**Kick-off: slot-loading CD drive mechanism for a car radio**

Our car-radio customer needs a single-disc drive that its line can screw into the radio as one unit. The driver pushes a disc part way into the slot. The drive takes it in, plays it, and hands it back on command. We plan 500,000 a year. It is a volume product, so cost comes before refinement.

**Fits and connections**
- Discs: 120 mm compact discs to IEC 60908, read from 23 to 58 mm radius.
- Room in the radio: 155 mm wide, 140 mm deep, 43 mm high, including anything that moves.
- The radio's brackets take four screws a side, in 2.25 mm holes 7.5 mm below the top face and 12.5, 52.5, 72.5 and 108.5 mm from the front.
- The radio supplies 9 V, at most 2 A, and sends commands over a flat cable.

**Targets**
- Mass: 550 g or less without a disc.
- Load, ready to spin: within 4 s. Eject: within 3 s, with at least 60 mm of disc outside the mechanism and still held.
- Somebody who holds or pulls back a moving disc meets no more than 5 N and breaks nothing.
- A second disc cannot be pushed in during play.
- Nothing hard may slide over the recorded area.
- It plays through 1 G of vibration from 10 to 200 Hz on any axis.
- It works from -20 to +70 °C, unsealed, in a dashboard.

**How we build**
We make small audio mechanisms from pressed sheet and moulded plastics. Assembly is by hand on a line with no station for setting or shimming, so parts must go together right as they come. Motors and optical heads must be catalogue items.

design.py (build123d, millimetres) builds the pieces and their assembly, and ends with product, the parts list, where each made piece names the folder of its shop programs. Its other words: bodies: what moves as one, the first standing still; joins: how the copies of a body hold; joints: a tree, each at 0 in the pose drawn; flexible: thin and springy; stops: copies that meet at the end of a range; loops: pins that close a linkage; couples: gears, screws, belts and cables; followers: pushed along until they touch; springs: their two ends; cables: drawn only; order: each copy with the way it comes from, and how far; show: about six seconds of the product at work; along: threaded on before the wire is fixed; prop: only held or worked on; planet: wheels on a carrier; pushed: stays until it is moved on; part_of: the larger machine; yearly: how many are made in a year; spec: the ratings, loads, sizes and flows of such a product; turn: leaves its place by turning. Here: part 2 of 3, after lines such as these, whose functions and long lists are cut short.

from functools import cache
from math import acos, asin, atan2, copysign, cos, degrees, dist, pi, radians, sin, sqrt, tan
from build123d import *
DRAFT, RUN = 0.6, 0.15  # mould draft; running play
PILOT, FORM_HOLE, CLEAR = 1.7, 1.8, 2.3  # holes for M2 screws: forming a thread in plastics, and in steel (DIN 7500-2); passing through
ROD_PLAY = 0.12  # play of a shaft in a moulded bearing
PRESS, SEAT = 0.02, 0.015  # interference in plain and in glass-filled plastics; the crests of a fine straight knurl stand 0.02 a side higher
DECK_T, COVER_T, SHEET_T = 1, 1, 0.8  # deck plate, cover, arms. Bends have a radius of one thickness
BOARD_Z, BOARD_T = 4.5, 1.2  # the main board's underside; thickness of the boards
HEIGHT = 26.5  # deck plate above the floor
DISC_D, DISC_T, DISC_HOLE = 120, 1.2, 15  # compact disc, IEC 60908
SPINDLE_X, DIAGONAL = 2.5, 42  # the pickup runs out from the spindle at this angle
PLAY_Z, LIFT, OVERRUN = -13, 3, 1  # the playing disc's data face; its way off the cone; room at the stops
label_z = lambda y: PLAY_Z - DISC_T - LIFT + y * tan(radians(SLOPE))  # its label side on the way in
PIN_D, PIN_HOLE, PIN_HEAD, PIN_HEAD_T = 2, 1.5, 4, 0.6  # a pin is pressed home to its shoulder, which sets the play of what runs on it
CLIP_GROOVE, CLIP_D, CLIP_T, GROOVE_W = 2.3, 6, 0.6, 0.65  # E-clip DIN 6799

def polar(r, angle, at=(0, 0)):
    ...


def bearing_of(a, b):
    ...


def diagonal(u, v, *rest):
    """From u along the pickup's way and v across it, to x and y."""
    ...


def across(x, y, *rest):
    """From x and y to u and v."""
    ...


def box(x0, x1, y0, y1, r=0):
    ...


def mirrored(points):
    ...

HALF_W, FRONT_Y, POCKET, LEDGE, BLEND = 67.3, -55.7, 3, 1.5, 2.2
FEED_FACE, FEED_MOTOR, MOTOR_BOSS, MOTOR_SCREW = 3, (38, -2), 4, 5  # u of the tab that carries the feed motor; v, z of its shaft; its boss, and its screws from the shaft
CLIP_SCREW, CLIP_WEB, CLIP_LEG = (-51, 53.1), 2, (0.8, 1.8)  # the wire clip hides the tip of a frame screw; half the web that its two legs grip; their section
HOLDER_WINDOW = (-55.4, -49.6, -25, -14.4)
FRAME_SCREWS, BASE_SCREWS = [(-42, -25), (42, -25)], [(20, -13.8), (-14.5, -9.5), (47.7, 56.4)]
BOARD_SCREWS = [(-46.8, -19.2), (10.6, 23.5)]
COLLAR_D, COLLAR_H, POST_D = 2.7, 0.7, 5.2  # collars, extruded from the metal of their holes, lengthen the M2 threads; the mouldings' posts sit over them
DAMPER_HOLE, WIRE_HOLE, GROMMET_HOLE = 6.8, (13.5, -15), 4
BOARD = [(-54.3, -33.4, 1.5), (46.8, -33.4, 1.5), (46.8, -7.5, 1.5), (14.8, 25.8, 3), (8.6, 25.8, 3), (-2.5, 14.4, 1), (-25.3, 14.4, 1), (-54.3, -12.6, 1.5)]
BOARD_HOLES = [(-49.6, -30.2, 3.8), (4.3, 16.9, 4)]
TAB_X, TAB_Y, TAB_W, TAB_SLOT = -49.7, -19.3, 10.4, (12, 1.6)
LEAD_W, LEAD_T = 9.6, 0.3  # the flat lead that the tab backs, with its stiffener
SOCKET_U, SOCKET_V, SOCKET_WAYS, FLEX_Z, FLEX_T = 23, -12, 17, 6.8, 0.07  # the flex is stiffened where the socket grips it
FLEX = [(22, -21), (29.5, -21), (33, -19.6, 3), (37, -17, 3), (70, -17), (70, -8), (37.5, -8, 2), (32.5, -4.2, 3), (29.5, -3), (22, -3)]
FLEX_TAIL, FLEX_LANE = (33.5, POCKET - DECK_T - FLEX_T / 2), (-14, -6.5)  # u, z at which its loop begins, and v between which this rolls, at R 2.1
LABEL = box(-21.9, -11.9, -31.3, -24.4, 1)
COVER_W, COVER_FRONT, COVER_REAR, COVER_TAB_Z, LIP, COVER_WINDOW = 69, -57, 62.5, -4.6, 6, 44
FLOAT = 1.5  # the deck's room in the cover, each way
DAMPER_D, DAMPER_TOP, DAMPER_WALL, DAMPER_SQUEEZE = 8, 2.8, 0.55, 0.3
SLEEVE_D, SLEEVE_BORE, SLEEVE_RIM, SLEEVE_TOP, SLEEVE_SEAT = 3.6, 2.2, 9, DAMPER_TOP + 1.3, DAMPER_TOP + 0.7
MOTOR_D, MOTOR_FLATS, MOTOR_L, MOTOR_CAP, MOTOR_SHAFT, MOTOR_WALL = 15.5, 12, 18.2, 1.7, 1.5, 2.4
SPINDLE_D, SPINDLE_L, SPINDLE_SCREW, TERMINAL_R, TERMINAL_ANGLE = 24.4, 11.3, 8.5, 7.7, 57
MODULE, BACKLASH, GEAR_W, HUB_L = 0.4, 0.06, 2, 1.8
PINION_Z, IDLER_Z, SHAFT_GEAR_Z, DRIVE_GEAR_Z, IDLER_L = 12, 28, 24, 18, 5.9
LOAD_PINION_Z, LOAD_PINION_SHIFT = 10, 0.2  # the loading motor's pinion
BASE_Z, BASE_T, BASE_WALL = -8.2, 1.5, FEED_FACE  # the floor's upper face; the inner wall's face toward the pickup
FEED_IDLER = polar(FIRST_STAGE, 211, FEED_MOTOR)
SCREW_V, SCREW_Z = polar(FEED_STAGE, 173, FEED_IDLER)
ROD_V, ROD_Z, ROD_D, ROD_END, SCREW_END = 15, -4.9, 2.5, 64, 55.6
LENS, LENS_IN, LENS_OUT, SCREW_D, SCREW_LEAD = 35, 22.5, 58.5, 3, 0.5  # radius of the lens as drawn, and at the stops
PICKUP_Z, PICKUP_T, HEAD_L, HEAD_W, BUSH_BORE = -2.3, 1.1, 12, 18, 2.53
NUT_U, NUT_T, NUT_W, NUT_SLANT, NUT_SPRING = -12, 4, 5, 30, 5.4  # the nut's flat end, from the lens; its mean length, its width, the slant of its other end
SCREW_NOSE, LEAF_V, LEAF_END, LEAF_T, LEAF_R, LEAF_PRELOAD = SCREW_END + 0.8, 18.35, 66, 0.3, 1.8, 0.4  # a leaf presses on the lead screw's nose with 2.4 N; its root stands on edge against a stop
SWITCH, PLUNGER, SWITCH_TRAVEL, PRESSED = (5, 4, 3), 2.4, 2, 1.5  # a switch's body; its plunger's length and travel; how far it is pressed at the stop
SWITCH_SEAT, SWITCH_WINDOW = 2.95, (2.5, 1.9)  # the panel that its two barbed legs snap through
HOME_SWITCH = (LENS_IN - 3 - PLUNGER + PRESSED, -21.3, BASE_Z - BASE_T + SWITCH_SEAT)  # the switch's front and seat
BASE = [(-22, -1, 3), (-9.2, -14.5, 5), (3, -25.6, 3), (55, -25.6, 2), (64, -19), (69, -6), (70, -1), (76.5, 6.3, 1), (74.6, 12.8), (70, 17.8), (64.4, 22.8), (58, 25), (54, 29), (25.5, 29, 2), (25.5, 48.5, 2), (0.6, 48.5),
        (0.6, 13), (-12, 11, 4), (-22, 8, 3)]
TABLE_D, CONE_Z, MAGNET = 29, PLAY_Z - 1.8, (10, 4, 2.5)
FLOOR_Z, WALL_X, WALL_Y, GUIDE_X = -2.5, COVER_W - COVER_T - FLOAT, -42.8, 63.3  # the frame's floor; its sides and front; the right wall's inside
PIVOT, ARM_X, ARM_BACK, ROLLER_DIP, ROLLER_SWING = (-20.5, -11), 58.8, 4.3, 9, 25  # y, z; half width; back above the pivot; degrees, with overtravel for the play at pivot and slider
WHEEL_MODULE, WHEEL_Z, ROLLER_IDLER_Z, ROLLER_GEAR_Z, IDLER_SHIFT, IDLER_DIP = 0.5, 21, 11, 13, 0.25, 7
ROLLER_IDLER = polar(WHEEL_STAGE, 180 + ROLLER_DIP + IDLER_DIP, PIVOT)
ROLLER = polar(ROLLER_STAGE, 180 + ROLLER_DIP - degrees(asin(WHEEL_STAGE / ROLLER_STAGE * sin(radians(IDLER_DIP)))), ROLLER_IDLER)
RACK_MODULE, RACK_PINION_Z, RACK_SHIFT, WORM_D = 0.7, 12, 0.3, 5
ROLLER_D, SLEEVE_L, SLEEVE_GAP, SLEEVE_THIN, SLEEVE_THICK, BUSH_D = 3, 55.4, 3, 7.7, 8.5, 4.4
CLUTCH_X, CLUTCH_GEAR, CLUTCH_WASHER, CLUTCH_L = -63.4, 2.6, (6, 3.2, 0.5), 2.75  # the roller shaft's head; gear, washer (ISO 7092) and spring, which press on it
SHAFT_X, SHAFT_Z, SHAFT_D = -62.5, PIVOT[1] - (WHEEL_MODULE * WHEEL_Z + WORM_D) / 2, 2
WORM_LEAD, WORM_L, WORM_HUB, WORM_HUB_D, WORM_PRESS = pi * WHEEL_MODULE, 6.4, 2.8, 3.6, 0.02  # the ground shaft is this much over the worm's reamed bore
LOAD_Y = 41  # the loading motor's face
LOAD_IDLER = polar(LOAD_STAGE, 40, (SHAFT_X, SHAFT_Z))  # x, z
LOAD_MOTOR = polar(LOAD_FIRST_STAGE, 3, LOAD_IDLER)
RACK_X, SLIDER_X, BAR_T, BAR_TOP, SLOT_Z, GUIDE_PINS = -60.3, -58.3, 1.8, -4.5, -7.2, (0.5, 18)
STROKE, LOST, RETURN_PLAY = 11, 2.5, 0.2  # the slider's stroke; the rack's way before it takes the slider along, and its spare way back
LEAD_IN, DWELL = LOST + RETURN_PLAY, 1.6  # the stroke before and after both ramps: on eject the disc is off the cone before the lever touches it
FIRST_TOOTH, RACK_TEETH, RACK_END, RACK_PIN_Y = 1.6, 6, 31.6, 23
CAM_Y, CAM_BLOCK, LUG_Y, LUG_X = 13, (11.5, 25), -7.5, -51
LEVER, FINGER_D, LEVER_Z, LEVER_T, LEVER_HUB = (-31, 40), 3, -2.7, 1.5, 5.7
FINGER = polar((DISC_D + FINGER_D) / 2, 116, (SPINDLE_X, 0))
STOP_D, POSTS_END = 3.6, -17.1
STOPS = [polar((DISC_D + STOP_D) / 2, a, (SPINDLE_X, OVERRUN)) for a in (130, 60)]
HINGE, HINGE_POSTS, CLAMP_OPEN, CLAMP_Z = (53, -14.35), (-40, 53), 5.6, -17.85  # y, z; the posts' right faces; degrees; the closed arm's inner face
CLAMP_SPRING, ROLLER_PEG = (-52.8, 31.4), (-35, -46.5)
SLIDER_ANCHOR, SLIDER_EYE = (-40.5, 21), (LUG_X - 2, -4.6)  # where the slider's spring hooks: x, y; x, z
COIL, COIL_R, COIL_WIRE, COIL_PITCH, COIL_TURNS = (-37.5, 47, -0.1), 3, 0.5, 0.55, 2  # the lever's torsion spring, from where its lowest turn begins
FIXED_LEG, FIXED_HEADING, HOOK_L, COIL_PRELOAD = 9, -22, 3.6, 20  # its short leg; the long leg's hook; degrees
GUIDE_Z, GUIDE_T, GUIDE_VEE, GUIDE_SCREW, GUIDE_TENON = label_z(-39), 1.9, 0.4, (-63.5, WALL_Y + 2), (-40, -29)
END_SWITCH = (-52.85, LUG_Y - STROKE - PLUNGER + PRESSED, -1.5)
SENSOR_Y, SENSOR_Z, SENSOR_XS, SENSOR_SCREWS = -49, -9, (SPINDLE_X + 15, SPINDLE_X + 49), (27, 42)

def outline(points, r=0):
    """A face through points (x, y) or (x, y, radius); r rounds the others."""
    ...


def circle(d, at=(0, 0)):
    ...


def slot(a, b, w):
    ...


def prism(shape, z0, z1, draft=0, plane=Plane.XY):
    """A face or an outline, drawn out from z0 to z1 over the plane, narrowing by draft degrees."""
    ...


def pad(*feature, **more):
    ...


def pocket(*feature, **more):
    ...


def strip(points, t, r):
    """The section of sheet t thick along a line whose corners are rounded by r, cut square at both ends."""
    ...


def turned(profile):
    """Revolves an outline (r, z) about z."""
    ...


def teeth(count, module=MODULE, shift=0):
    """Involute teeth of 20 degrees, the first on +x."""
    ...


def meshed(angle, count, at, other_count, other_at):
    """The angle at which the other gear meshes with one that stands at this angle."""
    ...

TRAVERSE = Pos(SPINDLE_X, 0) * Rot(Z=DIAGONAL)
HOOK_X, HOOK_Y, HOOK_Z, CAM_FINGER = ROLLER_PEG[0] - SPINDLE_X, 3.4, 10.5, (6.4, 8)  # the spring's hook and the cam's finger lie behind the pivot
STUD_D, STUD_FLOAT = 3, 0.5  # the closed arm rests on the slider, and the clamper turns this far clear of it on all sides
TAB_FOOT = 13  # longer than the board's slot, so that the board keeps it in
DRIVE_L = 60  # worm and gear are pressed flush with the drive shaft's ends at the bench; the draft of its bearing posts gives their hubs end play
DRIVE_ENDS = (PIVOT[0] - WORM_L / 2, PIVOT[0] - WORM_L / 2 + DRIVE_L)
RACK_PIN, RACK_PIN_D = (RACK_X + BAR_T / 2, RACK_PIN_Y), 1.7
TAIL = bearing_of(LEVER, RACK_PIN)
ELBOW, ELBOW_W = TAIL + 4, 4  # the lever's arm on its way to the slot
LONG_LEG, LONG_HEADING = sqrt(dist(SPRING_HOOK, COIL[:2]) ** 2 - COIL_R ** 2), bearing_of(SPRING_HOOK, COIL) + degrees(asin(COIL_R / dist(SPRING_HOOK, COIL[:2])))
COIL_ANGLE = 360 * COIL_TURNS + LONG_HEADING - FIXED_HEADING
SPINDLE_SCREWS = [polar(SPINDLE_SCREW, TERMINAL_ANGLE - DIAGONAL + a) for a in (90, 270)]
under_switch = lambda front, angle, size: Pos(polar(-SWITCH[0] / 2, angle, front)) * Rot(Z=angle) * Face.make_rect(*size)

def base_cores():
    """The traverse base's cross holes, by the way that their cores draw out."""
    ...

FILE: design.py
def make_traverse_base(drilled=True):
    with BuildPart() as base:
        pad(BASE, BASE_Z, BASE_Z - BASE_T)
        stand = lambda shape, z: pad(shape, BASE_Z, z, DRAFT)
        inner = BASE_WALL - MOTOR_WALL
        stand(box(inner, BASE_WALL, 12.6, 29.9), -1.3)
        stand(box(inner, BASE_WALL, 29, 33.7), -3.1)  # holds the idler's pin
        pocket([(29.9, -3.1), (33.8, -4.9), (33.8, -3.1)], inner, BASE_WALL, plane=Plane.YZ)  # slopes under the motor's tab
        stand(box(inner, BASE_WALL, FEED_MOTOR[0] - MOTOR_BOSS / 2, FEED_MOTOR[0] + MOTOR_BOSS / 2), -4.3)  # keys into the tab's slot
        stand(box(60.6, 63.2, LEAF_V + LEAF_T, 21), -2.3)  # the leaf's root is wedged between these two
        stand([(64.4, 16.6), (67.2, 16.6), (67.2, 19.8), (LEAF_END, 19.8), (LEAF_END, LEAF_V), (64.4, LEAF_V)], -5.2)
        stand(under_switch(HOME_SWITCH, 0, (SWITCH[0], 6)), HOME_SWITCH[2])
        for v in (-ROD_V, ROD_V):
            stand(box(ROD_END - 2.8, ROD_END, v - 2.6, v + 2.6), ROD_Z + 2.6)
        stand(box(inner, BASE_WALL, -ROD_V - 2.6, -12.6), ROD_Z + 2.6)
        stand(box(SCREW_END - MOTOR_WALL, SCREW_END, SCREW_V - 2.9, SCREW_V + 2.9), SCREW_Z + 2.9)
        stand(box(BASE_WALL - 1, 52, 27.5, 29), -3.5)  # ribs
        stand(box(8, 53, -25.6, -24.1), -3.5)
        for at in BASE_SCREWS:
            stand(circle(POST_D, across(*at)), -DECK_T)
        hang = lambda shape, z: pad(shape, BASE_Z - BASE_T, z, DRAFT)
        hang(circle(STOP_D, across(*STOPS[1])), POSTS_END)
        hang([across(*p) for p in box(HINGE_POSTS[1] - 3, HINGE_POSTS[1], HINGE[0] - 3, HINGE[0] + 3)], POSTS_END)
        pocket(box(LENS_IN - HEAD_L / 2 - 0.8, LENS_OUT + HEAD_L / 2 + 0.8, -HEAD_W / 2 - 0.6, HEAD_W / 2 + 0.6, 1), BASE_Z, BASE_Z - BASE_T)
        for at in BASE_SCREWS:
            pocket(circle(CLEAR + 0.15, across(*at)), -DECK_T, BASE_Z - BASE_T, DRAFT)
            pocket(circle(COLLAR_D + 0.3, across(*at)), -DECK_T, -DECK_T - COLLAR_H - 0.2)
        for hole in [circle(6.1), *(circle(CLEAR, at) for at in SPINDLE_SCREWS), under_switch(HOME_SWITCH, 0, SWITCH_WINDOW)]:
            pocket(hole, 0, BASE_Z - BASE_T)
        add([core for cores in base_cores().values() for core in cores], mode=Mode.SUBTRACT)
        if drilled:  # the clamp arm's hinge lies askew to every slide
            add(prism(circle(PIN_HOLE, HINGE), HINGE_POSTS[1] - 4, 130, plane=Plane.YZ).moved(TRAVERSE.inverse()), mode=Mode.SUBTRACT)
    return base.part


def pickup_cores():
    play = ROD_D + ROD_PLAY
    return {"+X": [prism(shape, -30, 50, plane=Plane.YZ) for shape in (circle(BUSH_BORE - 0.3, (ROD_V, ROD_Z)), slot((-ROD_V - 0.4, ROD_Z), (-ROD_V + 0.4, ROD_Z), play), circle(SCREW_D + 0.6, (SCREW_V, SCREW_Z)))]}


def make_pickup_base(reamed=True):
    """The spring wedges the nut on a slanted cheek: that presses it sideways into both flanks of the thread, and the pickup against both rods."""
    heel, cheek, low = BASE_WALL - LENS_IN, SCREW_END - MOTOR_WALL - LENS_OUT, BASE_Z + 0.4
    near, far = SCREW_V - NUT_W / 2 - RUN, SCREW_V + 3
    slant = lambda z: (NUT_U - NUT_T + (z - SCREW_Z) * tan(radians(NUT_SLANT)), z)
    with BuildPart() as base:  # the lens lies on its z axis
        pad([(heel, 12.6), (-7.5, 12.6), (-7.5, -18), (-3, -18), (-3, -23), (2, -23), (2, -10.5), (7.3, -10.5), (7.3, 10.5), (2, 10.5), (2, 18), (cheek, 18), (cheek, near), (heel, near)], PICKUP_Z, PICKUP_Z - PICKUP_T)
        hang = lambda shape: pad(shape, PICKUP_Z, low, DRAFT)
        hang(box(-7.5, 7.3, -10.5, 10.5))
        for u in (heel, -1):  # bushes on the main rod
            hang(box(u, u + 3, 12.6, 18))
        hang(box(-3, -0.5, -23, -11.9))  # eye on the second rod, which also presses the switch
        hang(box(heel, cheek, near - 1.4, near))  # keeps the nut from turning
        hang(box(NUT_U + NUT_SPRING, cheek, near - 1, far))  # cheeks for spring and nut
        hang(box(heel, slant(PICKUP_Z)[0], near - 1, far))
        pocket([slant(PICKUP_Z), slant(low - 1), (NUT_U, low - 1), (NUT_U, PICKUP_Z)], -near + 0.06, -far - 1, plane=Plane.XZ)
        pocket(box(-HEAD_L / 2 - 0.05, HEAD_L / 2 + 0.05, -HEAD_W / 2 - 0.05, HEAD_W / 2 + 0.05), PICKUP_Z - PICKUP_T, BASE_Z, -DRAFT)
        pocket(box(-4.8, 4.8, -8, 8), 0, BASE_Z)  # the head's lead passes here, contact end first
        add(pickup_cores()["+X"], mode=Mode.SUBTRACT)
        if reamed:
            pocket(circle(BUSH_BORE, (ROD_V, ROD_Z)), heel, 3, plane=Plane.YZ)
    return base.part


def make_disc_guide():
    back, half = GUIDE_Z - GUIDE_T, DISC_D / 2
    section = lambda x, vee: outline([(WALL_Y - 1, back), (-26, back), (-26, GUIDE_Z - 0.8), (-28, label_z(-28) - vee), (-39, GUIDE_Z - vee), (WALL_Y - 1, GUIDE_Z - 0.9)]).moved(Plane.YZ.offset(SPINDLE_X + x).location)
    with BuildPart() as guide:
        loft([section(-half, 0), section(0, GUIDE_VEE), section(half, 0)], ruled=True)  # a shallow vee, like the roller, so that only the disc's rim slides; lead-in on both edges
        pad(box(SENSOR_XS[0] - 5, SENSOR_XS[1] + 5, SENSOR_Y - 4.5, WALL_Y - 0.5, 0.4), GUIDE_Z - 0.9, back)  # matt black ground behind the sensors
        pad(box(-WALL_X, SPINDLE_X - half, WALL_Y, WALL_Y + 4.4), GUIDE_Z, back)
        pad(box(SPINDLE_X + half, WALL_X - 0.8, GUIDE_TENON[0] + 1, GUIDE_TENON[1] - 0.4), GUIDE_Z, back)
        for y in (-41.2, -35, -28.5):
            pad(box(-60.5 if y < -40 else SPINDLE_X - half, SPINDLE_X + half, y - 0.8, y + 0.8), back, COVER_T + FLOAT - HEIGHT, DRAFT)
        pocket(circle(CLEAR, GUIDE_SCREW), GUIDE_Z, back)
    return guide.part

# ---- Moving mouldings; the rack and the slider are drawn in y and z
RACK_LINE = PIVOT[1] + RACK_MODULE * (RACK_PINION_Z / 2 + RACK_SHIFT) + BACKLASH

def make_trigger_rack():
    pitch, flank = pi * RACK_MODULE, tan(radians(20))
    tooth = [(s * (pitch / 4 - BACKLASH / 2 - h * flank), RACK_LINE - h) for s, h in ((-1, -1.25 * RACK_MODULE), (-1, RACK_MODULE), (1, RACK_MODULE), (1, -1.25 * RACK_MODULE))]
    row = [(PIVOT[0] + FIRST_TOOTH + k * pitch + y, z) for k in range(RACK_TEETH) for y, z in tooth]
    shoulder, top = CAM_BLOCK[0] - LOST - RETURN_PLAY, FLOOR_Z - 0.1  # drives the slider back on eject; the frame's floor holds the teeth in mesh
    with BuildPart() as rack:
        pad([*row, (-6.3, row[0][1]), (-3.9, -9.6, 1), (0.5, -14.2, 1), (shoulder, -14.2, 1), (shoulder, -10), (CAM_BLOCK[1], -10), (CAM_BLOCK[1], -13), (CAM_BLOCK[1] + 2, -13), (CAM_BLOCK[1] + 4, -10),
             (RACK_END, -10), (RACK_END, BAR_TOP), (0, BAR_TOP), (-2, top), (row[0][0], top, 0.5)], 0, BAR_T, plane=Plane.YZ)
        for y in GUIDE_PINS:
            pocket(slot((y - LOST + RUN / 2, SLOT_Z), (y + STROKE - RUN / 2, SLOT_Z), PIN_D + RUN), 0, BAR_T, plane=Plane.YZ)
        pad(circle(RACK_PIN_D, (BAR_T / 2, RACK_PIN_Y)), BAR_TOP, LEVER_Z)
    return rack.part


def swung(point, angle, about):
    return polar(dist(point, about), bearing_of(about, point) + angle, about)


CAM_OPEN = swung((CAM_Y - 1, CLAMP_Z), CLAMP_OPEN, HINGE)[1] + 2 * sin(radians(CLAMP_OPEN))
RAMP_TOP, RAMP_END = PIVOT[1] + ARM_BACK, swung((PIVOT[0] + CAM_FINGER[0], PIVOT[1] + ARM_BACK), -ROLLER_SWING, PIVOT)


def slider_cores():
    return {"-Y": [prism(circle(1.2, (SLIDER_EYE[0] - SLIDER_X, SLIDER_EYE[1])), -LUG_Y - 2.5, 60, plane=Plane.XZ)]}


def make_cam_slider():
    ramp, top = PIVOT[0] + CAM_FINGER[1] + 0.1, FLOOR_Z - 0.1  # the frame's floor backs the roller's ramp
    with BuildPart() as slider:
        pad([(ramp - 3, top, 0.5), (ramp - 3, RAMP_TOP, 0.5), (ramp, RAMP_TOP), (ramp + LEAD_IN, RAMP_TOP - 0.25), (RAMP_END[0] + STROKE - DWELL, RAMP_END[1], 2), (8, RAMP_END[1]), (CAM_BLOCK[0], -12.2), (CAM_BLOCK[1], -12.2, 1),
             (CAM_BLOCK[1] + 3, -10), (RACK_END, -10, 1), (RACK_END, BAR_TOP, 1), (0, BAR_TOP), (-2, top)], 0, BAR_T, plane=Plane.YZ)  # with the roller's ramp
        pad([(CAM_BLOCK[0], -10.3), (CAM_BLOCK[0], CAM_OPEN, 0.5), (CAM_Y - 1 + LEAD_IN, CAM_OPEN), (CAM_Y - 1 + STROKE - DWELL, CLAMP_Z), (CAM_BLOCK[1], CLAMP_Z), (CAM_BLOCK[1], -10.3)],
            0, RACK_X - SLIDER_X, plane=Plane.YZ)  # the clamp's ramp; its last flat is the arm's stop
        pad(box(LUG_Y, LUG_Y + 1.8, SLIDER_EYE[1] - 1.6, FLOOR_Z - 0.3), BAR_T, LUG_X - SLIDER_X, DRAFT, plane=Plane.YZ)  # takes the spring and presses the switch
        add(slider_cores()["-Y"], mode=Mode.SUBTRACT)
        for y, spare in zip(GUIDE_PINS, (LOST + 2 * RETURN_PLAY, 0.2)):  # only the rack ends the stroke
            pocket(slot((y + RUN / 2, SLOT_Z), (y + STROKE + spare, SLOT_Z), PIN_D + RUN), 0, BAR_T, plane=Plane.YZ)
    return slider.part


def make_trigger_lever():
    near, far = (dist(LEVER, (RACK_PIN[0], RACK_PIN_Y + y)) for y in (LOST + 0.5, -STROKE - 0.5))
    finger = FINGER[0] - LEVER[0], FINGER[1] - LEVER[1]
    elbow = polar(near - 6, ELBOW)
    with BuildPart() as lever:
        for shape in (circle(6.4), slot((0, 0), finger, 3.6), slot((0, 0), elbow, ELBOW_W), slot(elbow, polar(near, TAIL), ELBOW_W), slot(polar(near, TAIL), polar(far, TAIL), 4.6)):
            pad(shape, 0, -LEVER_T)
        for shape in (circle(5.2), slot((0, 0), finger, 2)):  # hub and rib keep the finger upright
            pad(shape, -LEVER_T, -LEVER_HUB, DRAFT)
        pad(circle(FINGER_D + 0.28, finger), -LEVER_T, -17 - LEVER_Z, DRAFT)
        pocket(circle(PIN_D + ROD_PLAY), 0, -LEVER_HUB)
        pocket(slot(polar(near, TAIL), polar(far, TAIL), RACK_PIN_D + RUN), 0, -LEVER_T)
    return lever.part


def make_motor_pinion(count=PINION_Z, shift=0):
    with BuildPart() as pinion:
        pad(teeth(count, shift=shift), 0, 3)
        pocket(circle(MOTOR_SHAFT - PRESS), 0, 3)
    return pinion.part


def make_loading_pinion():
    return make_motor_pinion(LOAD_PINION_Z, LOAD_PINION_SHIFT)


def make_idler():
    with BuildPart() as idler:
        pad(teeth(IDLER_Z), 0, GEAR_W - 0.2)
        pad(teeth(PINION_Z), 0, IDLER_L - HUB_L)
        pad(circle(3.7), 0, IDLER_L)
        pocket(circle(PIN_D + RUN), 0, IDLER_L)
    return idler.part


def hub_gear(count, hub):
    with BuildPart() as gear:
        pad(teeth(count), 0, GEAR_W)
        pad(circle(4.2), GEAR_W, GEAR_W + hub)
        pocket(circle(SHAFT_D - PRESS), 0, GEAR_W + hub)
    return gear.part


def make_shaft_gear():
    return hub_gear(SHAFT_GEAR_Z, HUB_L - RUN)


def make_drive_gear():
    return hub_gear(DRIVE_GEAR_Z, HUB_L)


def make_roller_gear():
    with BuildPart() as gear:  # drives by the dry friction of its faces, and slips at 11 N mm when the disc is held
        pad(teeth(ROLLER_GEAR_Z, WHEEL_MODULE), 0, GEAR_W)
        pad(circle(4.6), 0, CLUTCH_GEAR)
        pocket(circle(ROLLER_D + ROD_PLAY / 2), 0, CLUTCH_GEAR)
    return gear.part


STUD_L = SPINDLE_X - ARM_X - CLUTCH_X + RUN  # the roller idler's stud, from its head to the arm


def make_roller_idler():
    with BuildPart() as idler:
        pad(teeth(ROLLER_IDLER_Z, WHEEL_MODULE, IDLER_SHIFT), 0, GEAR_W + 0.1)
        pad(circle(3.8), 0, STUD_L - 2 * RUN, DRAFT)
        pocket(circle(PIN_D + ROD_PLAY), 0, STUD_L)
    return idler.part


WHEEL_X, WHEEL_RIM, WHEEL_END = -64.5, 0.9, RACK_X - 0.2  # the rim, which carries the gate, stands back: only the hub rubs the wall


def make_worm_wheel():
    end = SPINDLE_X - ARM_X - RUN - WHEEL_X
    with BuildPart() as wheel:
        pad(teeth(WHEEL_Z, WHEEL_MODULE), WHEEL_RIM, WHEEL_END - WHEEL_X)
        pad(teeth(RACK_PINION_Z, RACK_MODULE, RACK_SHIFT), WHEEL_END - WHEEL_X, SLIDER_X - 0.15 - WHEEL_X)
        pocket(circle(6.8), 0, 2.3)
        pad(circle(4), 0, end)
        pocket(circle(SHAFT_D + ROD_PLAY), 0, end)
    return wheel.part


def make_roller_bush():
    bore = (ROLLER_D + ROD_PLAY) / 2
    with BuildPart() as bush:  # its flange lies between the arm and the sleeve
        turned([(bore, -1.1), (BUSH_D / 2, -1.1), (BUSH_D / 2, 0), (3, 0), (3, 0.9), (bore, 0.9)])
    return bush.part


def make_roller_sleeve():
    with BuildPart() as sleeve:  # stretched over the shaft
        turned([(ROLLER_D / 2 - 0.1, 0), (SLEEVE_THIN / 2, 0), (SLEEVE_THICK / 2, SLEEVE_L), (ROLLER_D / 2 - 0.1, SLEEVE_L)])
    return sleeve.part


def make_feed_nut(bore=SCREW_D):
    with BuildPart() as nut:
        pad(box(-NUT_W / 2, NUT_W / 2, -NUT_W / 2, NUT_W / 2, 0.5), 0, -2 * NUT_T, DRAFT)
        split(bisect_by=Plane.XY.offset(-NUT_T).rotated((NUT_SLANT, 0, 0)), keep=Keep.TOP)
        pocket(circle(bore), 0, -2 * NUT_T)
    return nut.part


TABLE_BORE = 1.98


def make_turntable():
    hub, seat, floor = (DISC_HOLE - 0.06) / 2, MAGNET[0] / 2 + 0.1, CONE_Z + MAGNET[2]
    with BuildPart() as table:
        turned([(TABLE_BORE / 2, -9.9), (2.6, -9.9), (2.6, -11), (6.2, -11), (6.6, -11.5), (TABLE_D / 2, -11.5), (TABLE_D / 2, PLAY_Z), (13, PLAY_Z), (12.7, PLAY_Z + 0.3), (hub, PLAY_Z + 0.3), (hub, PLAY_Z),
                (hub - 0.08, PLAY_Z - 0.3), (6, CONE_Z), (seat, CONE_Z), (seat, floor), (1.9, floor), (1.9, CONE_Z + 1), (TABLE_BORE / 2, CONE_Z + 1)])
    return table.part


KEEPER_Z, KEEPER_T, CLAMPER_FACE = CONE_Z - 0.35, 0.7, PLAY_Z - DISC_T  # across this gap the magnet clamps with 1.6 N


def make_clamper():
    web, bore = KEEPER_Z - KEEPER_T, (STUD_D - PRESS) / 2
    with BuildPart() as clamper:
        turned([(bore, web), (7.4, web), (8.6, CLAMPER_FACE - 0.3), (12.7, CLAMPER_FACE - 0.3), (13, CLAMPER_FACE), (TABLE_D / 2, CLAMPER_FACE), (TABLE_D / 2, CLAMPER_FACE - 1.6),
                (9.3, CLAMPER_FACE - 1.6), (8.3, web - 1.2), (3.4, web - 1.2), (3.1, CLAMP_Z + STUD_FLOAT), (bore, CLAMP_Z + STUD_FLOAT)])
    return clamper.part


# ---- Fittings on the outside
BARB_POCKET = (under_switch(END_SWITCH, 90, (3.2, 2.8)), BOARD_Z, END_SWITCH[2] + SWITCH_SEAT, DRAFT)


def make_switch_holder():
    x0, x1, y0, y1 = HOLDER_WINDOW
    lobe = [(-56.4, 6, 0.6), (-56.9, 3.8, 2), (-58.2, 2, 2)]
    with BuildPart() as holder:
        pad([(x, TAB_Y + y, r) for x, y, r in [*lobe, *((x, -y, r) for x, y, r in lobe[::-1]), (-53.5, -6.1, 1), (-52, -7.8, 1), (-48, -7.8, 1), (-44, -2, 1), (-44, 2, 1), (-48, 7.8, 1), (-52, 7.8, 1), (-53.5, 6.1, 1)]], POCKET, BOARD_Z)
        pad(box(-56.7, -54.5, -21, -20), BOARD_Z, BOARD_Z + BOARD_T)  # cross rib at the board's edge
        pad(box(-56.3, -55.4, -16.2, -13.6, 0.2), BOARD_Z, BOARD_Z + 0.4)
        pad(box(x0 + 0.15, x1 - 0.9, y0 + 0.15, END_SWITCH[1]), POCKET, END_SWITCH[2], DRAFT)  # seat of the end switch
        pocket(*BARB_POCKET)
        pocket(box(-52.6, TAB_X, TAB_Y - LEAD_W / 2 - RUN, TAB_Y + LEAD_W / 2 + RUN), POCKET, BOARD_Z)  # for the lead
        pocket(Pos(TAB_X, TAB_Y) * Face.make_rect(DECK_T + RUN, TAB_FOOT + RUN), POCKET, BOARD_Z)
        pocket(circle(CLEAR, BOARD_SCREWS[0]), POCKET, BOARD_Z)
        pocket(under_switch(END_SWITCH, 90, SWITCH_WINDOW), END_SWITCH[2], END_SWITCH[2] + SWITCH_SEAT)
    return holder.part


def clip_cores():
    under = POCKET - DECK_T - 0.1
    return {"+Y": [prism(box(-5, 5, -33.5, 0), BOARD_Z, BOARD_Z + BOARD_T + RUN), *(prism(box(s * 0.9, s * 5, -40.2, 0), under, POCKET) for s in (-1, 1))]}


def make_board_clip():
    with BuildPart() as clip:
        pad(box(-4.2, 4.2, -40, -33.6, 0.3), POCKET, 7, 2)
        pocket(box(-2.8, 2.8, -38.8, -35, 0.3), 7, BOARD_Z, 2)
        pad(box(-4, 4, -34, -31.5), POCKET, BOARD_Z)  # ledge under the board
        pad(box(-0.8, 0.8, -37, -31.5), POCKET, 7.2, DRAFT)  # finger over it
        pad([(-1.5, -39), (-1.5, -44.5), (-0.7, -44.5), (-0.7, -46.3), (0.7, -46.3), (0.7, -44.5), (1.5, -44.5), (1.5, -39)], POCKET, POCKET + 1)  # springy tail
        pad([(-45.6, POCKET), (-45.6, POCKET - 0.6), (-44, POCKET)], -0.7, 0.7, plane=Plane.YZ)  # its barb
        pad(box(-2, 2, -39.4, -37.1), POCKET, POCKET - DECK_T - 1)  # foot under the keyhole
        add(clip_cores()["+Y"], mode=Mode.SUBTRACT)
    return clip.part


WIRE_WAY, CLIP_TUNNEL, CLIP_ROOF, CLIP_MOUTH, CLIP_HOOD, CLIP_BARB = (-51, 57.3), 1.5, 2.3, 3.5, 4.4, 0.35  # where the wires come up; heights; the barbs' reach
CLIP_FOOT, CLIP_BACK = 54.6, 58.9


def wire_clip_cores():
    """Between the legs, and the hood's mouth."""
    x = CLIP_SCREW[0]
    return {"-Y": [prism(box(x - CLIP_WEB, x + CLIP_WEB, 30, CLIP_FOOT), -DECK_T, CLIP_TUNNEL), prism(box(x - 1.5, x + 1.5, 30, WIRE_WAY[1] + 0.6), CLIP_ROOF, CLIP_MOUTH)]}


def make_wire_clip():
    (x, y), (thick, wide), outer = CLIP_SCREW, CLIP_LEG, CLIP_WEB + CLIP_LEG[0]
    leg = [(CLIP_WEB, CLIP_ROOF), (outer, CLIP_ROOF), (outer, -2), (CLIP_WEB + thick / 3, -2), (CLIP_WEB - CLIP_BARB, -DECK_T), (CLIP_WEB, -DECK_T)]
    with BuildPart() as clip:
        pad([(-54.2, 57.2), (-52.8, CLIP_BACK), (-49.2, CLIP_BACK), (-48.1, 57.3), (-48.9, 55.7), (-53.1, 55.7)], 0, CLIP_HOOD, 1)  # hood
        pad(box(x - outer, x + outer, CLIP_FOOT, WIRE_WAY[1] - 0.8), 0, CLIP_ROOF)
        pad(box(x - CLIP_WEB, x + CLIP_WEB, y - wide / 2, CLIP_FOOT), CLIP_TUNNEL, CLIP_ROOF)
        pad(outline([(-49, 54.9), (-47, 54.9), (-46.4, 55.9), (-45.2, 55.9), (-45.2, 57.5), (-47, 57.5), (-47.4, 58.2), (-49, 58.2)], 0.2), 0, CLIP_TUNNEL)  # side arm
        pad(box(-49, -47.4, 55.2, 58.1, 0.2), CLIP_TUNNEL, CLIP_ROOF + 0.3)
        pad(box(x - 1.9, x + 1.9, 56.15, CLIP_BACK - 0.2, 0.5), 0, -DECK_T)  # keeps the wires off the plate's edge
        for side in (leg, mirrored(leg)):
            pad([(x + dx, z) for dx, z in side], wide / 2 - y, -wide / 2 - y, plane=Plane.XZ)
        pocket(slot(polar(0.5, 0, WIRE_WAY), polar(0.5, 180, WIRE_WAY), 1.2), -2, CLIP_ROOF)
        add(wire_clip_cores()["-Y"], mode=Mode.SUBTRACT)
    return clip.part


DAMPER_FOOT = COVER_TAB_Z - DAMPER_SQUEEZE
DAMPER_OUTSIDE = [(SLEEVE_D / 2 + 0.6, DAMPER_TOP + DAMPER_SQUEEZE), (SLEEVE_D / 2 + 0.6, DAMPER_TOP - 0.2), (DAMPER_HOLE / 2 + 0.1, 0.6), (DAMPER_D / 2, 0.6, 0.3), (DAMPER_D / 2, 0), (DAMPER_HOLE / 2, 0), (DAMPER_HOLE / 2, -DECK_T),
                  (DAMPER_D / 2, -DECK_T), (DAMPER_D / 2, -1.6, 0.3), (3.5, -1.6), (4.2, -3.2, 1.5), (3.5, DAMPER_FOOT)]
DAMPER_INSIDE = [(SLEEVE_D / 2, DAMPER_TOP + DAMPER_SQUEEZE), (SLEEVE_D / 2, DAMPER_TOP - 0.3), (DAMPER_HOLE / 2 - DAMPER_WALL, 0.55), (DAMPER_HOLE / 2 - DAMPER_WALL, -1.6), (4.2 - DAMPER_WALL, -3.2, 1), (3.5 - DAMPER_WALL, DAMPER_FOOT)]


def make_damper():
    with BuildPart() as damper:  # a thin bellows of 45 Shore A, drawn into flange and tab, which squeeze it; four carry the deck at 52 Hz upright and 32 Hz sideways
        turned(DAMPER_OUTSIDE + DAMPER_INSIDE[::-1])
    return damper.part


SLEEVE = [(0, COVER_TAB_Z), (SLEEVE_D / 2, COVER_TAB_Z), (SLEEVE_D / 2, DAMPER_TOP, 0.2), (SLEEVE_RIM / 2, DAMPER_TOP, 0.3), (SLEEVE_RIM / 2, SLEEVE_TOP, 0.5), (2.9, SLEEVE_TOP, 0.3), (2.6, SLEEVE_SEAT, 0.2), (0, SLEEVE_SEAT)]


def make_damper_sleeve():
    with BuildPart() as sleeve:
        turned(SLEEVE)
        pocket(circle(SLEEVE_BORE), COVER_TAB_Z, SLEEVE_TOP)
    return sleeve.part


# ---- Pins, shafts and springs
def pin_profile(journal, tip):
    r = (PIN_HOLE + SEAT) / 2
    return [(0, -tip), (r - 0.15, -tip), (r, 0.3 - tip), (r, 0), (PIN_D / 2, 0), (PIN_D / 2, journal), (PIN_HEAD / 2, journal), (PIN_HEAD / 2, journal + PIN_HEAD_T, 0.25), (0, journal + PIN_HEAD_T)]


def make_pin(lengths):
    with BuildPart() as pin:  # its shoulder lies on z = 0
        turned(pin_profile(*lengths))
    return pin.part


RIVET_D, RIVET_T = 2.4, 0.4


def make_idler_stud():
    with BuildPart() as stud:  # riveted to the roller arm
        turned([(0, -SHEET_T - RIVET_T), (RIVET_D / 2, -SHEET_T - RIVET_T, 0.25), (RIVET_D / 2, -SHEET_T), ((PIN_HOLE + SEAT) / 2, -SHEET_T), *pin_profile(STUD_L, 0)[3:]])
    return stud.part


RODS = {  # diameter, length, length of the knurled end at z = 0
    "guide_rod": (ROD_D, ROD_END - BASE_WALL + MOTOR_WALL, MOTOR_WALL), "pivot_rod": (SHAFT_D, 2 * WALL_X - 0.4, 4.5), "drive_shaft": (SHAFT_D + WORM_PRESS, DRIVE_L, GEAR_W + HUB_L)}
ROD_CHAMFER = 0.3


def make_rod(name):
    d, length, _ = RODS[name]
    with BuildPart() as rod:
        pad(circle(d), 0, length)
        chamfer(rod.edges().filter_by(GeomType.CIRCLE), ROD_CHAMFER)
    return rod.part


ROLLER_SHAFT = [(0, -0.8), (2.5, -0.8, 0.25), (2.5, 0), (ROLLER_D / 2, 0), (ROLLER_D / 2, 125), (ROLLER_D / 2 - 0.4, 125.7), (0, 125.7)]
STUD_CLIP = CLAMP_Z - SHEET_T - STUD_FLOAT - CLIP_T
KEEPER = [(0, STUD_CLIP - 0.7), (STUD_D / 2, STUD_CLIP - 0.7, 0.25), (STUD_D / 2, KEEPER_Z - KEEPER_T), (4, KEEPER_Z - KEEPER_T), (4, KEEPER_Z, 0.25),
          (1.85, KEEPER_Z), (1.85, KEEPER_Z + 0.55), (1.25, KEEPER_Z + 1), (0, KEEPER_Z + 1)]  # the magnet draws its head; its nose centres in the magnet's bore
CLUTCH_SEAT = CLUTCH_GEAR + CLUTCH_WASHER[2]
ROLLER_GROOVE = CLUTCH_SEAT + CLUTCH_L + CLIP_T - GROOVE_W


def grooved(profile, z):
    with BuildPart() as shaft:
        turned(profile)
        add(make_ring(CLIP_D, CLIP_GROOVE, GROOVE_W).moved(Pos(0, 0, z)), mode=Mode.SUBTRACT)
    return shaft.part


def make_roller_shaft():
    return grooved(ROLLER_SHAFT, ROLLER_GROOVE)

def make_keeper():
    return grooved(KEEPER, STUD_CLIP)

SCREW_TIP, THREAD = -3.2, (BASE_WALL + 1.5, SCREW_END - 5)


def lead_screw_profile(crest):
    return [(0, SCREW_TIP), (0.8, SCREW_TIP), (SHAFT_D / 2, SCREW_TIP + 0.3), (SHAFT_D / 2, BASE_WALL), (1.34, BASE_WALL), (1.34, THREAD[0]), (crest, THREAD[0] + 0.2), (crest, THREAD[1] - 0.2), (1.34, THREAD[1]),
            (1.34, THREAD[1] + 1), (SCREW_D / 2, THREAD[1] + 1.4), (SCREW_D / 2, SCREW_END), (0.3, SCREW_NOSE), (0, SCREW_NOSE)]


def make_lead_screw():
    with BuildPart() as screw:  # M3 x 0.5
        turned(lead_screw_profile(SCREW_D / 2))
    return screw.part


WORM_ROOT, WORM_TOP, WORM_TIP = WORM_D / 2 - 1.25 * WHEEL_MODULE, WORM_D / 2 + WHEEL_MODULE, 0.52  # radii; the groove's width at its root


def make_worm():
    half = WORM_TIP / 2 + (WORM_TOP + 0.1 - WORM_ROOT) * tan(radians(20))
    groove = outline([(WORM_ROOT, -WORM_TIP / 2), (WORM_TOP + 0.1, -half), (WORM_TOP + 0.1, half), (WORM_ROOT, WORM_TIP / 2)]).moved(Plane.XZ.location)
    turn = Solid.sweep(groove, Wire([Edge.make_helix(WORM_LEAD, WORM_LEAD, WORM_D / 2)]), is_frenet=True)
    with BuildPart() as worm:  # single start, right hand
        pad(circle(2 * WORM_TOP), -WORM_L / 2, WORM_L / 2)
        for k in range(-3, 3):
            add(turn.moved(Pos(0, 0, k * WORM_LEAD)), mode=Mode.SUBTRACT)
        pad(circle(WORM_HUB_D), 0, -WORM_L / 2 - WORM_HUB)
        pocket(circle(SHAFT_D), -10, 10)
    return worm.part


tilted = lambda angle, about: Pos(0, *about) * Rot(X=angle) * Pos(0, *about).inverse()
OPENED = tilted(CLAMP_OPEN, HINGE)  # from the closed clamp to the open one
opened = lambda *point: tuple((OPENED * Pos(*point)).position)
SPRINGS = {  # wire, outside, coils, free length (inside the hooks), the two ends as drawn
    "Roller spring": (0.4, 3.4, 30, 19.5, (ROLLER_PEG[0], ROLLER_PEG[1] + 1.1, -0.2), (ROLLER_PEG[0], PIVOT[0] + HOOK_Y - SHEET_T, PIVOT[1] + HOOK_Z)),
    "Clamp spring": (0.35, 3, 17, 11.5, (*CLAMP_SPRING, FLOOR_Z), opened(*CLAMP_SPRING, CLAMP_Z + 0.1)),
    "Slider spring": (0.3, 3.4, 30, 15.5, (*polar(2.3, 245, SLIDER_ANCHOR), SLIDER_EYE[1]), (SLIDER_EYE[0], LUG_Y + 2.5, SLIDER_EYE[1])),
    "Clutch spring": (0.5, 4.7, 2, 5, *((CLUTCH_X + CLUTCH_SEAT + x, *ROLLER) for x in (0, CLUTCH_L))),
    "Nut spring": (0.3, 4.2, 5, 10, *(diagonal(LENS + NUT_U + u, SCREW_V, SCREW_Z) for u in (0, NUT_SPRING)))}
HOOKS = {  # the hooks reach on beyond the drawn ends, and bear on the far sides of peg, pin and eyes
    "Roller spring": ((ROLLER_PEG[0], ROLLER_PEG[1] - 1, -0.2), (ROLLER_PEG[0], PIVOT[0] + HOOK_Y, PIVOT[1] + HOOK_Z)),
    "Clamp spring": ((*CLAMP_SPRING, -DECK_T), opened(*CLAMP_SPRING, CLAMP_Z - SHEET_T)),
    "Slider spring": ((*polar(-PIN_D / 2, 245, SLIDER_ANCHOR), SLIDER_EYE[1]), (SLIDER_EYE[0], LUG_Y, SLIDER_EYE[1]))}


def make_spring(name):
    wire, outside, *_, a, b = SPRINGS[name]
    with BuildPart() as spring:
        pad(circle(outside), 0, dist(a, b))
        pocket(circle(outside - 2 * wire), 0, dist(a, b))
    return spring.part


@cache
def lever_spring_path():
    """From the hook to the short leg's end. The legs run on at the coil's slope."""
    coil = Edge.make_helix(COIL_PITCH, COIL_PITCH * COIL_ANGLE / 360, COIL_R, lefthand=True).moved(Pos(COIL) * Rot(Z=LONG_HEADING + 90))
    heading = coil % 0
    knee, down = coil @ 0 - heading * LONG_LEG, heading.cross(heading.cross(Axis.Z.direction)).normalized()
    with BuildLine() as path:
        FilletPolyline(knee + down * HOOK_L, knee, coil @ 0, radius=2 * COIL_WIRE)
        add(coil)
        Line(coil @ 1, coil @ 1 + (coil % 1) * FIXED_LEG)
    return path.wire()


def make_lever_spring():
    path = lever_spring_path()
    with BuildPart() as spring:  # returns the trigger lever, and with it the rack
        with BuildSketch(Plane(path @ 0, z_dir=path % 0)):
            Circle(COIL_WIRE / 2)
        sweep(path=path)
    return spring.part


LEAF_U, LEAF_TIP = SCREW_NOSE - LEAF_PRELOAD, SCREW_V + 1.3  # the arm's face, drawn into the screw's nose; its end


def leaf_outline(start):
    """The leaf seen across the root, in u and z."""
    top = -DECK_T - RUN
    return [(start, SCREW_Z - 1), (58.9, SCREW_Z - 1, 0.6), (60.6, BASE_Z, 0.5), (LEAF_END, BASE_Z, 0.3), (LEAF_END, -4.6, 0.5), (67.9, -3, 0.5), (67.9, top, 0.3), (60.6, top, 0.5), (58.9, SCREW_Z + 1, 0.6), (start, SCREW_Z + 1)]


def make_thrust_leaf():
    u, v = LEAF_U + LEAF_T / 2, LEAF_V + LEAF_T / 2
    with BuildPart() as leaf:
        pad(strip([(69, v), (u, v), (u, LEAF_TIP)], LEAF_T, LEAF_R + LEAF_T / 2), BASE_Z, 0)
        add(prism(leaf_outline(LEAF_U - 1), 0, -30, plane=Plane.XZ), mode=Mode.INTERSECT)
    return leaf.part


# ---- Boards and label
TERMINALS = [polar(TERMINAL_R, TERMINAL_ANGLE + a, (SPINDLE_X, 0)) for a in (0, 180)]
SENSOR_BOARD, SENSOR_PADS = box(8, 56, -4, 4, 1), [(9.4, y) for y in (-2.55, -0.85, 0.85, 2.55)]


def make_main_board():
    with BuildPart() as board:
        pad(BOARD, 0, BOARD_T)
        for *at, d in BOARD_HOLES + [(*p, 2.2) for p in BOARD_SCREWS] + [(*p, 1.8) for p in TERMINALS]:
            pocket(circle(d, at), 0, BOARD_T)
        with BuildSketch(), Locations((TAB_X, TAB_Y)):
            SlotOverall(*TAB_SLOT, rotation=90)
        extrude(amount=BOARD_T, mode=Mode.SUBTRACT)
    return board.part


def make_sensor_board():
    with BuildPart() as board:
        pad(SENSOR_BOARD, 0, BOARD_T)
        for *at, d in [(x, 0, 2.2) for x in SENSOR_SCREWS] + [(*p, 0.8) for p in SENSOR_PADS]:
            pocket(circle(d, at), 0, BOARD_T)
    return board.part


LABEL_T = 0.1


def make_label():
    with BuildPart() as label:
        pad(LABEL, 0, LABEL_T)
    return label.part


# ---- Bought parts
def make_screw(length):
    with BuildPart() as screw:  # M2, pan head, six-lobe drive T6
        turned([(0, -length), (0.75, -length), (1, 0.3 - length), (1, 0), (1.8, 0), (1.8, 1.3, 0.6), (0, 1.3)])
        pocket(outline([polar(0.7 if k % 2 else 0.95, 30 * k) for k in range(12)], 0.12), 1.3, 0.4)
    return screw.part


def motor_section(inset):
    return (circle(MOTOR_D - 2 * inset) & Face.make_rect(MOTOR_D, MOTOR_FLATS - 2 * inset)).face()


def make_motor():
    with BuildPart() as motor:  # flats face y, screws lie along x
        pad(motor_section(0), 0, MOTOR_CAP - MOTOR_L)
        fillet(motor.faces().sort_by(Axis.Z)[-1].edges(), 0.6)
        pad(circle(MOTOR_BOSS), 0, 1)
        pocket(circle(MOTOR_SHAFT + 0.04), 1, -3)
        for x in (-MOTOR_SCREW, MOTOR_SCREW):
            pocket(circle(2, (x, 0)), 0, -3)
            pad(box(x * 0.8 - 0.6, x * 0.8 + 0.6, -0.15, 0.15), MOTOR_CAP - MOTOR_L, -MOTOR_L - 1)  # terminals
    return motor.part


def make_motor_cap():
    with BuildPart() as cap:
        pad(motor_section(0.25), MOTOR_CAP - MOTOR_L, -MOTOR_L)
        fillet(cap.faces().sort_by(Axis.Z)[0].edges(), 0.5)
        pad(circle(4.6), -MOTOR_L, -MOTOR_L - 0.6)  # rear bearing
        add(make_motor(), mode=Mode.SUBTRACT)
    return cap.part


def make_motor_shaft(d, length):
    with BuildPart() as shaft:
        pad(circle(d), -2.9, length)
        chamfer(shaft.edges().group_by(Axis.Z)[-1], 0.2)
    return shaft.part


def make_spindle_motor():
    with BuildPart() as motor:  # terminals lie along x, screws along y
        turned([(0, -3), (1.02, -3), (1.02, 1.2), (3, 1.2), (3, 0), (SPINDLE_D / 2, 0, 0.9), (SPINDLE_D / 2, -SPINDLE_L), (3, -SPINDLE_L), (3, -SPINDLE_L - 1), (0, -SPINDLE_L - 1)])
        for s in (-1, 1):
            pocket(circle(2, (0, s * SPINDLE_SCREW)), 0, -3.5)
            pad(box(s * TERMINAL_R - 0.2, s * TERMINAL_R + 0.2, -0.8, 0.8), -SPINDLE_L, BASE_Z - BOARD_Z - BOARD_T - 0.8)
    return motor.part


def make_ring(outside, bore, high):
    with BuildPart() as ring:
        turned(box(bore / 2, outside / 2, 0, high))
    return ring.part


def make_e_clip():
    with BuildPart() as clip:
        add(make_ring(CLIP_D, CLIP_GROOVE, CLIP_T))
        pocket(box(0, CLIP_D, -0.97, 0.97), 0, CLIP_T)
    return clip.part


def make_grommet():
    neck, rim, bore, flange = GROMMET_HOLE / 2, 3.25, 1.25, 1.2
    with BuildPart() as grommet:
        turned([(bore, flange, 0.25), (rim, flange, 0.5), (rim, 0, 0.5), (neck, 0), (neck, -DECK_T), (rim, -DECK_T, 0.5), (rim, -DECK_T - flange, 0.5), (bore, -DECK_T - flange, 0.25)])
    return grommet.part


def make_optical_head():
    with BuildPart() as head:  # laser-detector, mirror, lens actuator and objective
        pad(box(-HEAD_L / 2, HEAD_L / 2, -HEAD_W / 2, HEAD_W / 2, 0.8), PICKUP_Z - PICKUP_T, -10.2)
        pad(box(-3.5, 3.5, -4, 7, 1), -10.2, -11)
        turned([(0, -11), (2.2, -11), (1.6, -11.6, 2), (0, -11.7)])
    return head.part


def make_switch():
    long, wide, high = SWITCH
    face, barb = SWITCH_WINDOW[1] / 2 - 0.02, -SWITCH_SEAT - 0.02
    leg = [(0.38, 0), (face, 0), (face, barb), (face + 0.35, barb), (face - 0.2, barb - 1), (0.38, barb - 1)]
    with BuildPart() as switch:  # its plunger points to +x
        pad(box(-long, 0, -wide / 2, wide / 2), 0, high)
        pocket(circle(1.5, (0, high / 2)), 0, -2 - SWITCH_TRAVEL, plane=Plane.YZ)
        for side in (leg, mirrored(leg)):
            pad(side, -(long + SWITCH_WINDOW[0] - 0.1) / 2, -(long - SWITCH_WINDOW[0] + 0.1) / 2, plane=Plane.YZ)
    return switch.part


def make_plunger():
    with BuildPart() as plunger:
        pad(circle(1.4, (0, SWITCH[2] / 2)), PLUNGER, -1.8, plane=Plane.YZ)
    return plunger.part


SOCKET_HALF, SOCKET_SLIT = (SOCKET_WAYS + 1) / 2, FLEX_Z - BOARD_Z - BOARD_T


def make_socket_lock():
    with BuildPart() as lock:
        pad(box(2.3, 6.1, -SOCKET_HALF, SOCKET_HALF), 0.3, SOCKET_SLIT - FLEX_T / 2)  # tongue under the flex
        pad(box(2.3, 3.6, -SOCKET_HALF - 1, SOCKET_HALF + 1), 0.3, SOCKET_SLIT - FLEX_T / 2)
        for s in (-1, 1):
            pad(box(2.3, 3.6, s * (SOCKET_HALF + 0.4), s * (SOCKET_HALF + 2.6), 0.2), 0.3, 1.9)  # ears
    return lock.part


def make_flex_socket():
    half = SOCKET_HALF
    with BuildPart() as socket:
        pad(box(-2.3, 3.5, -half - 0.4, half + 0.4, 0.2), 0, 2)
        for s in (-1, 1):
            pad(box(-1.4, 2.3, s * half, s * (half + 1.9)), 0, 1.7)  # wings
            pad(box(-2.6, 0.4, s * (half + 1), s * (half + 2.5)), 0, 0.4)  # solder tabs
            pad(box(-1.3, 0.4, s * half, s * (half + 2)), 0, 1.9)
        for k in range(SOCKET_WAYS):
            pad(box(-5, -2.3, k - half + 0.85, k - half + 1.15), 0, 0.5)
        pocket(box(FLEX[0][0] - SOCKET_U, 4, -half - 0.05, half + 0.05), SOCKET_SLIT - FLEX_T / 2, SOCKET_SLIT + FLEX_T / 2)
        add(make_socket_lock(), mode=Mode.SUBTRACT)
    return socket.part


def ribbon(points, t):
    """The section of a thin strip along a line with rounded corners."""
    with BuildLine() as line:
        FilletPolyline([p[:2] for p in points], radius=[p[2] for p in points[1:-1]])
    return Face(line.wire().offset_2d(t / 2, Kind.INTERSECTION))


def make_sensor_lead():
    with BuildPart() as lead:  # its upright end; the rest runs as four cores
        pad(box(-LEAD_W / 2, LEAD_W / 2, 0.2, 4.3, 0.3), 0, -LEAD_T)
    return lead.part


def make_flex():
    drop, (tail, under) = 39.6, FLEX_TAIL
    line = [(FLEX[0][0] + 0.1, FLEX_Z), (drop, FLEX_Z, 3.6), (drop, under, 1.2), (tail, under)]
    with BuildPart() as flex:  # the part that lies still
        pad(ribbon(line, FLEX_T), 0, 25, plane=Plane.XZ)
        hidden = [(tail, FLEX_LANE[0]), (drop - 2, FLEX[4][1]), FLEX[4], FLEX[5], (drop - 2, FLEX[5][1]), (tail, FLEX_LANE[1])]
        add(prism(FLEX, POCKET, 9).fuse(prism(hidden, POCKET, -3)), mode=Mode.INTERSECT)
        pocket(circle(1.2, (34.8, -8.7)), BOARD_TOP, FLEX_Z + 1)
    return flex.part


WIRE_D, TAPE_T, WIRE_LIFT = 0.9, 0.06, 1  # the wires arch this far over the plate's cut edges


def make_tape(length, width, hump, skew=0, droop=0, lift=0):
    """Lies along x, over wires that take up hump (from, to) and cross it askew, lifted clear of the plate."""
    z, top, end, ramp = TAPE_T / 2, WIRE_D + lift + TAPE_T, length / 2 + (8 if skew else 0), 1 + 1.5 * lift
    ends = [(end, z - droop), *[(end - droop, z, 0.5)] * bool(droop)]
    line = [*mirrored(ends[::-1]), (hump[0] - ramp, z, 0.4), (hump[0], top, 0.4), (hump[1], top, 0.4), (hump[1] + ramp, z, 0.4), *ends[::-1]]
    with BuildPart() as tape:
        add(prism(ribbon(line, TAPE_T), -15, 15, plane=Plane.XZ).moved(Rot(Z=skew)))
        add(prism(box(-length / 2, length / 2, -width / 2, width / 2), -5, 5), mode=Mode.INTERSECT)
    return tape.part


def make_disc():
    return make_ring(DISC_D, DISC_HOLE, DISC_T)


# ---- Places
DECK_AT = Pos(0, 0, HEIGHT)
BASE_AT = DECK_AT * TRAVERSE
world = lambda x, y, z: [x, y, z + HEIGHT]
UPSIDE_DOWN = Rot(X=180)
along_x = lambda x, y, z, angle=0: DECK_AT * Plane.YZ.location * Pos(y, z, x) * Rot(Z=angle)
FEED_TRAIN = BASE_AT * Plane((BASE_WALL, 0, 0), (0, -1, 0), (-1, 0, 0)).location  # z runs along the motor's shaft, from its face
LOAD_TRAIN = DECK_AT * Plane.XZ.offset(-LOAD_Y).location
FEED_AXES = [(-v, z) for v, z in (FEED_MOTOR, FEED_IDLER, (SCREW_V, SCREW_Z))]
LOAD_AXES = [LOAD_MOTOR, LOAD_IDLER, (SHAFT_X, SHAFT_Z)]
WHEEL_ANGLE = 90 - degrees(FIRST_TOOTH / (RACK_MODULE * RACK_PINION_Z / 2)) - 180 / RACK_PINION_Z
WORM_ANGLE = 90 + (WHEEL_ANGLE - 270) * WHEEL_Z
IDLER_ANGLE = meshed(WHEEL_ANGLE, WHEEL_Z, PIVOT, ROLLER_IDLER_Z, ROLLER_IDLER)


def train(place, axes, first, last, pinion, idler, gear):
    """Places of pinion, idler and gear in mesh, the outer two with first and last teeth; each is given by its height and whether it is turned over."""
    angles = meshed(0, IDLER_Z, axes[1], first, axes[0]), 0, meshed(0, PINION_Z, axes[1], last, axes[2])
    return [place * Pos(*at, z) * Rot(Z=a) * Rot(X=180 * over) for at, a, (z, over) in zip(axes, angles, (pinion, idler, gear))]


IDLER_AT = MOTOR_WALL + 0.1
FEED_GEARS = train(FEED_TRAIN, FEED_AXES, PINION_Z, SHAFT_GEAR_Z, (IDLER_AT + IDLER_L - 2.4, 0), (IDLER_AT + IDLER_L, 1), (MOTOR_WALL + HUB_L + GEAR_W, 1))
LOAD_GEARS = train(LOAD_TRAIN, LOAD_AXES, LOAD_PINION_Z, DRIVE_GEAR_Z, (IDLER_AT, 0), (IDLER_AT, 0), (LOAD_Y - DRIVE_ENDS[1], 0))
TRAINS = (FEED_TRAIN, FEED_AXES, 0), (LOAD_TRAIN, LOAD_AXES, 90)
MOTORS = [place * Pos(*axes[0]) * Rot(Z=a) for place, axes, a in TRAINS]
SPINDLE_AT = DECK_AT * Pos(SPINDLE_X, 0, BASE_Z) * Rot(Z=TERMINAL_ANGLE) * UPSIDE_DOWN
CLAMP_AT = DECK_AT * OPENED * Pos(SPINDLE_X, 0)
PICKUP_AT = BASE_AT * Pos(LENS, 0)
HOME_AT = BASE_AT * Pos(HOME_SWITCH)
END_AT = DECK_AT * Pos(*END_SWITCH) * Rot(Z=90) * UPSIDE_DOWN
ROLLER_AT = along_x(SPINDLE_X, *ROLLER)
BOARD_TOP = BOARD_Z + BOARD_T


def spring_at(name):
    a, b = map(Vector, SPRINGS[name][-2:])
    return DECK_AT * Plane(a, z_dir=b - a).location
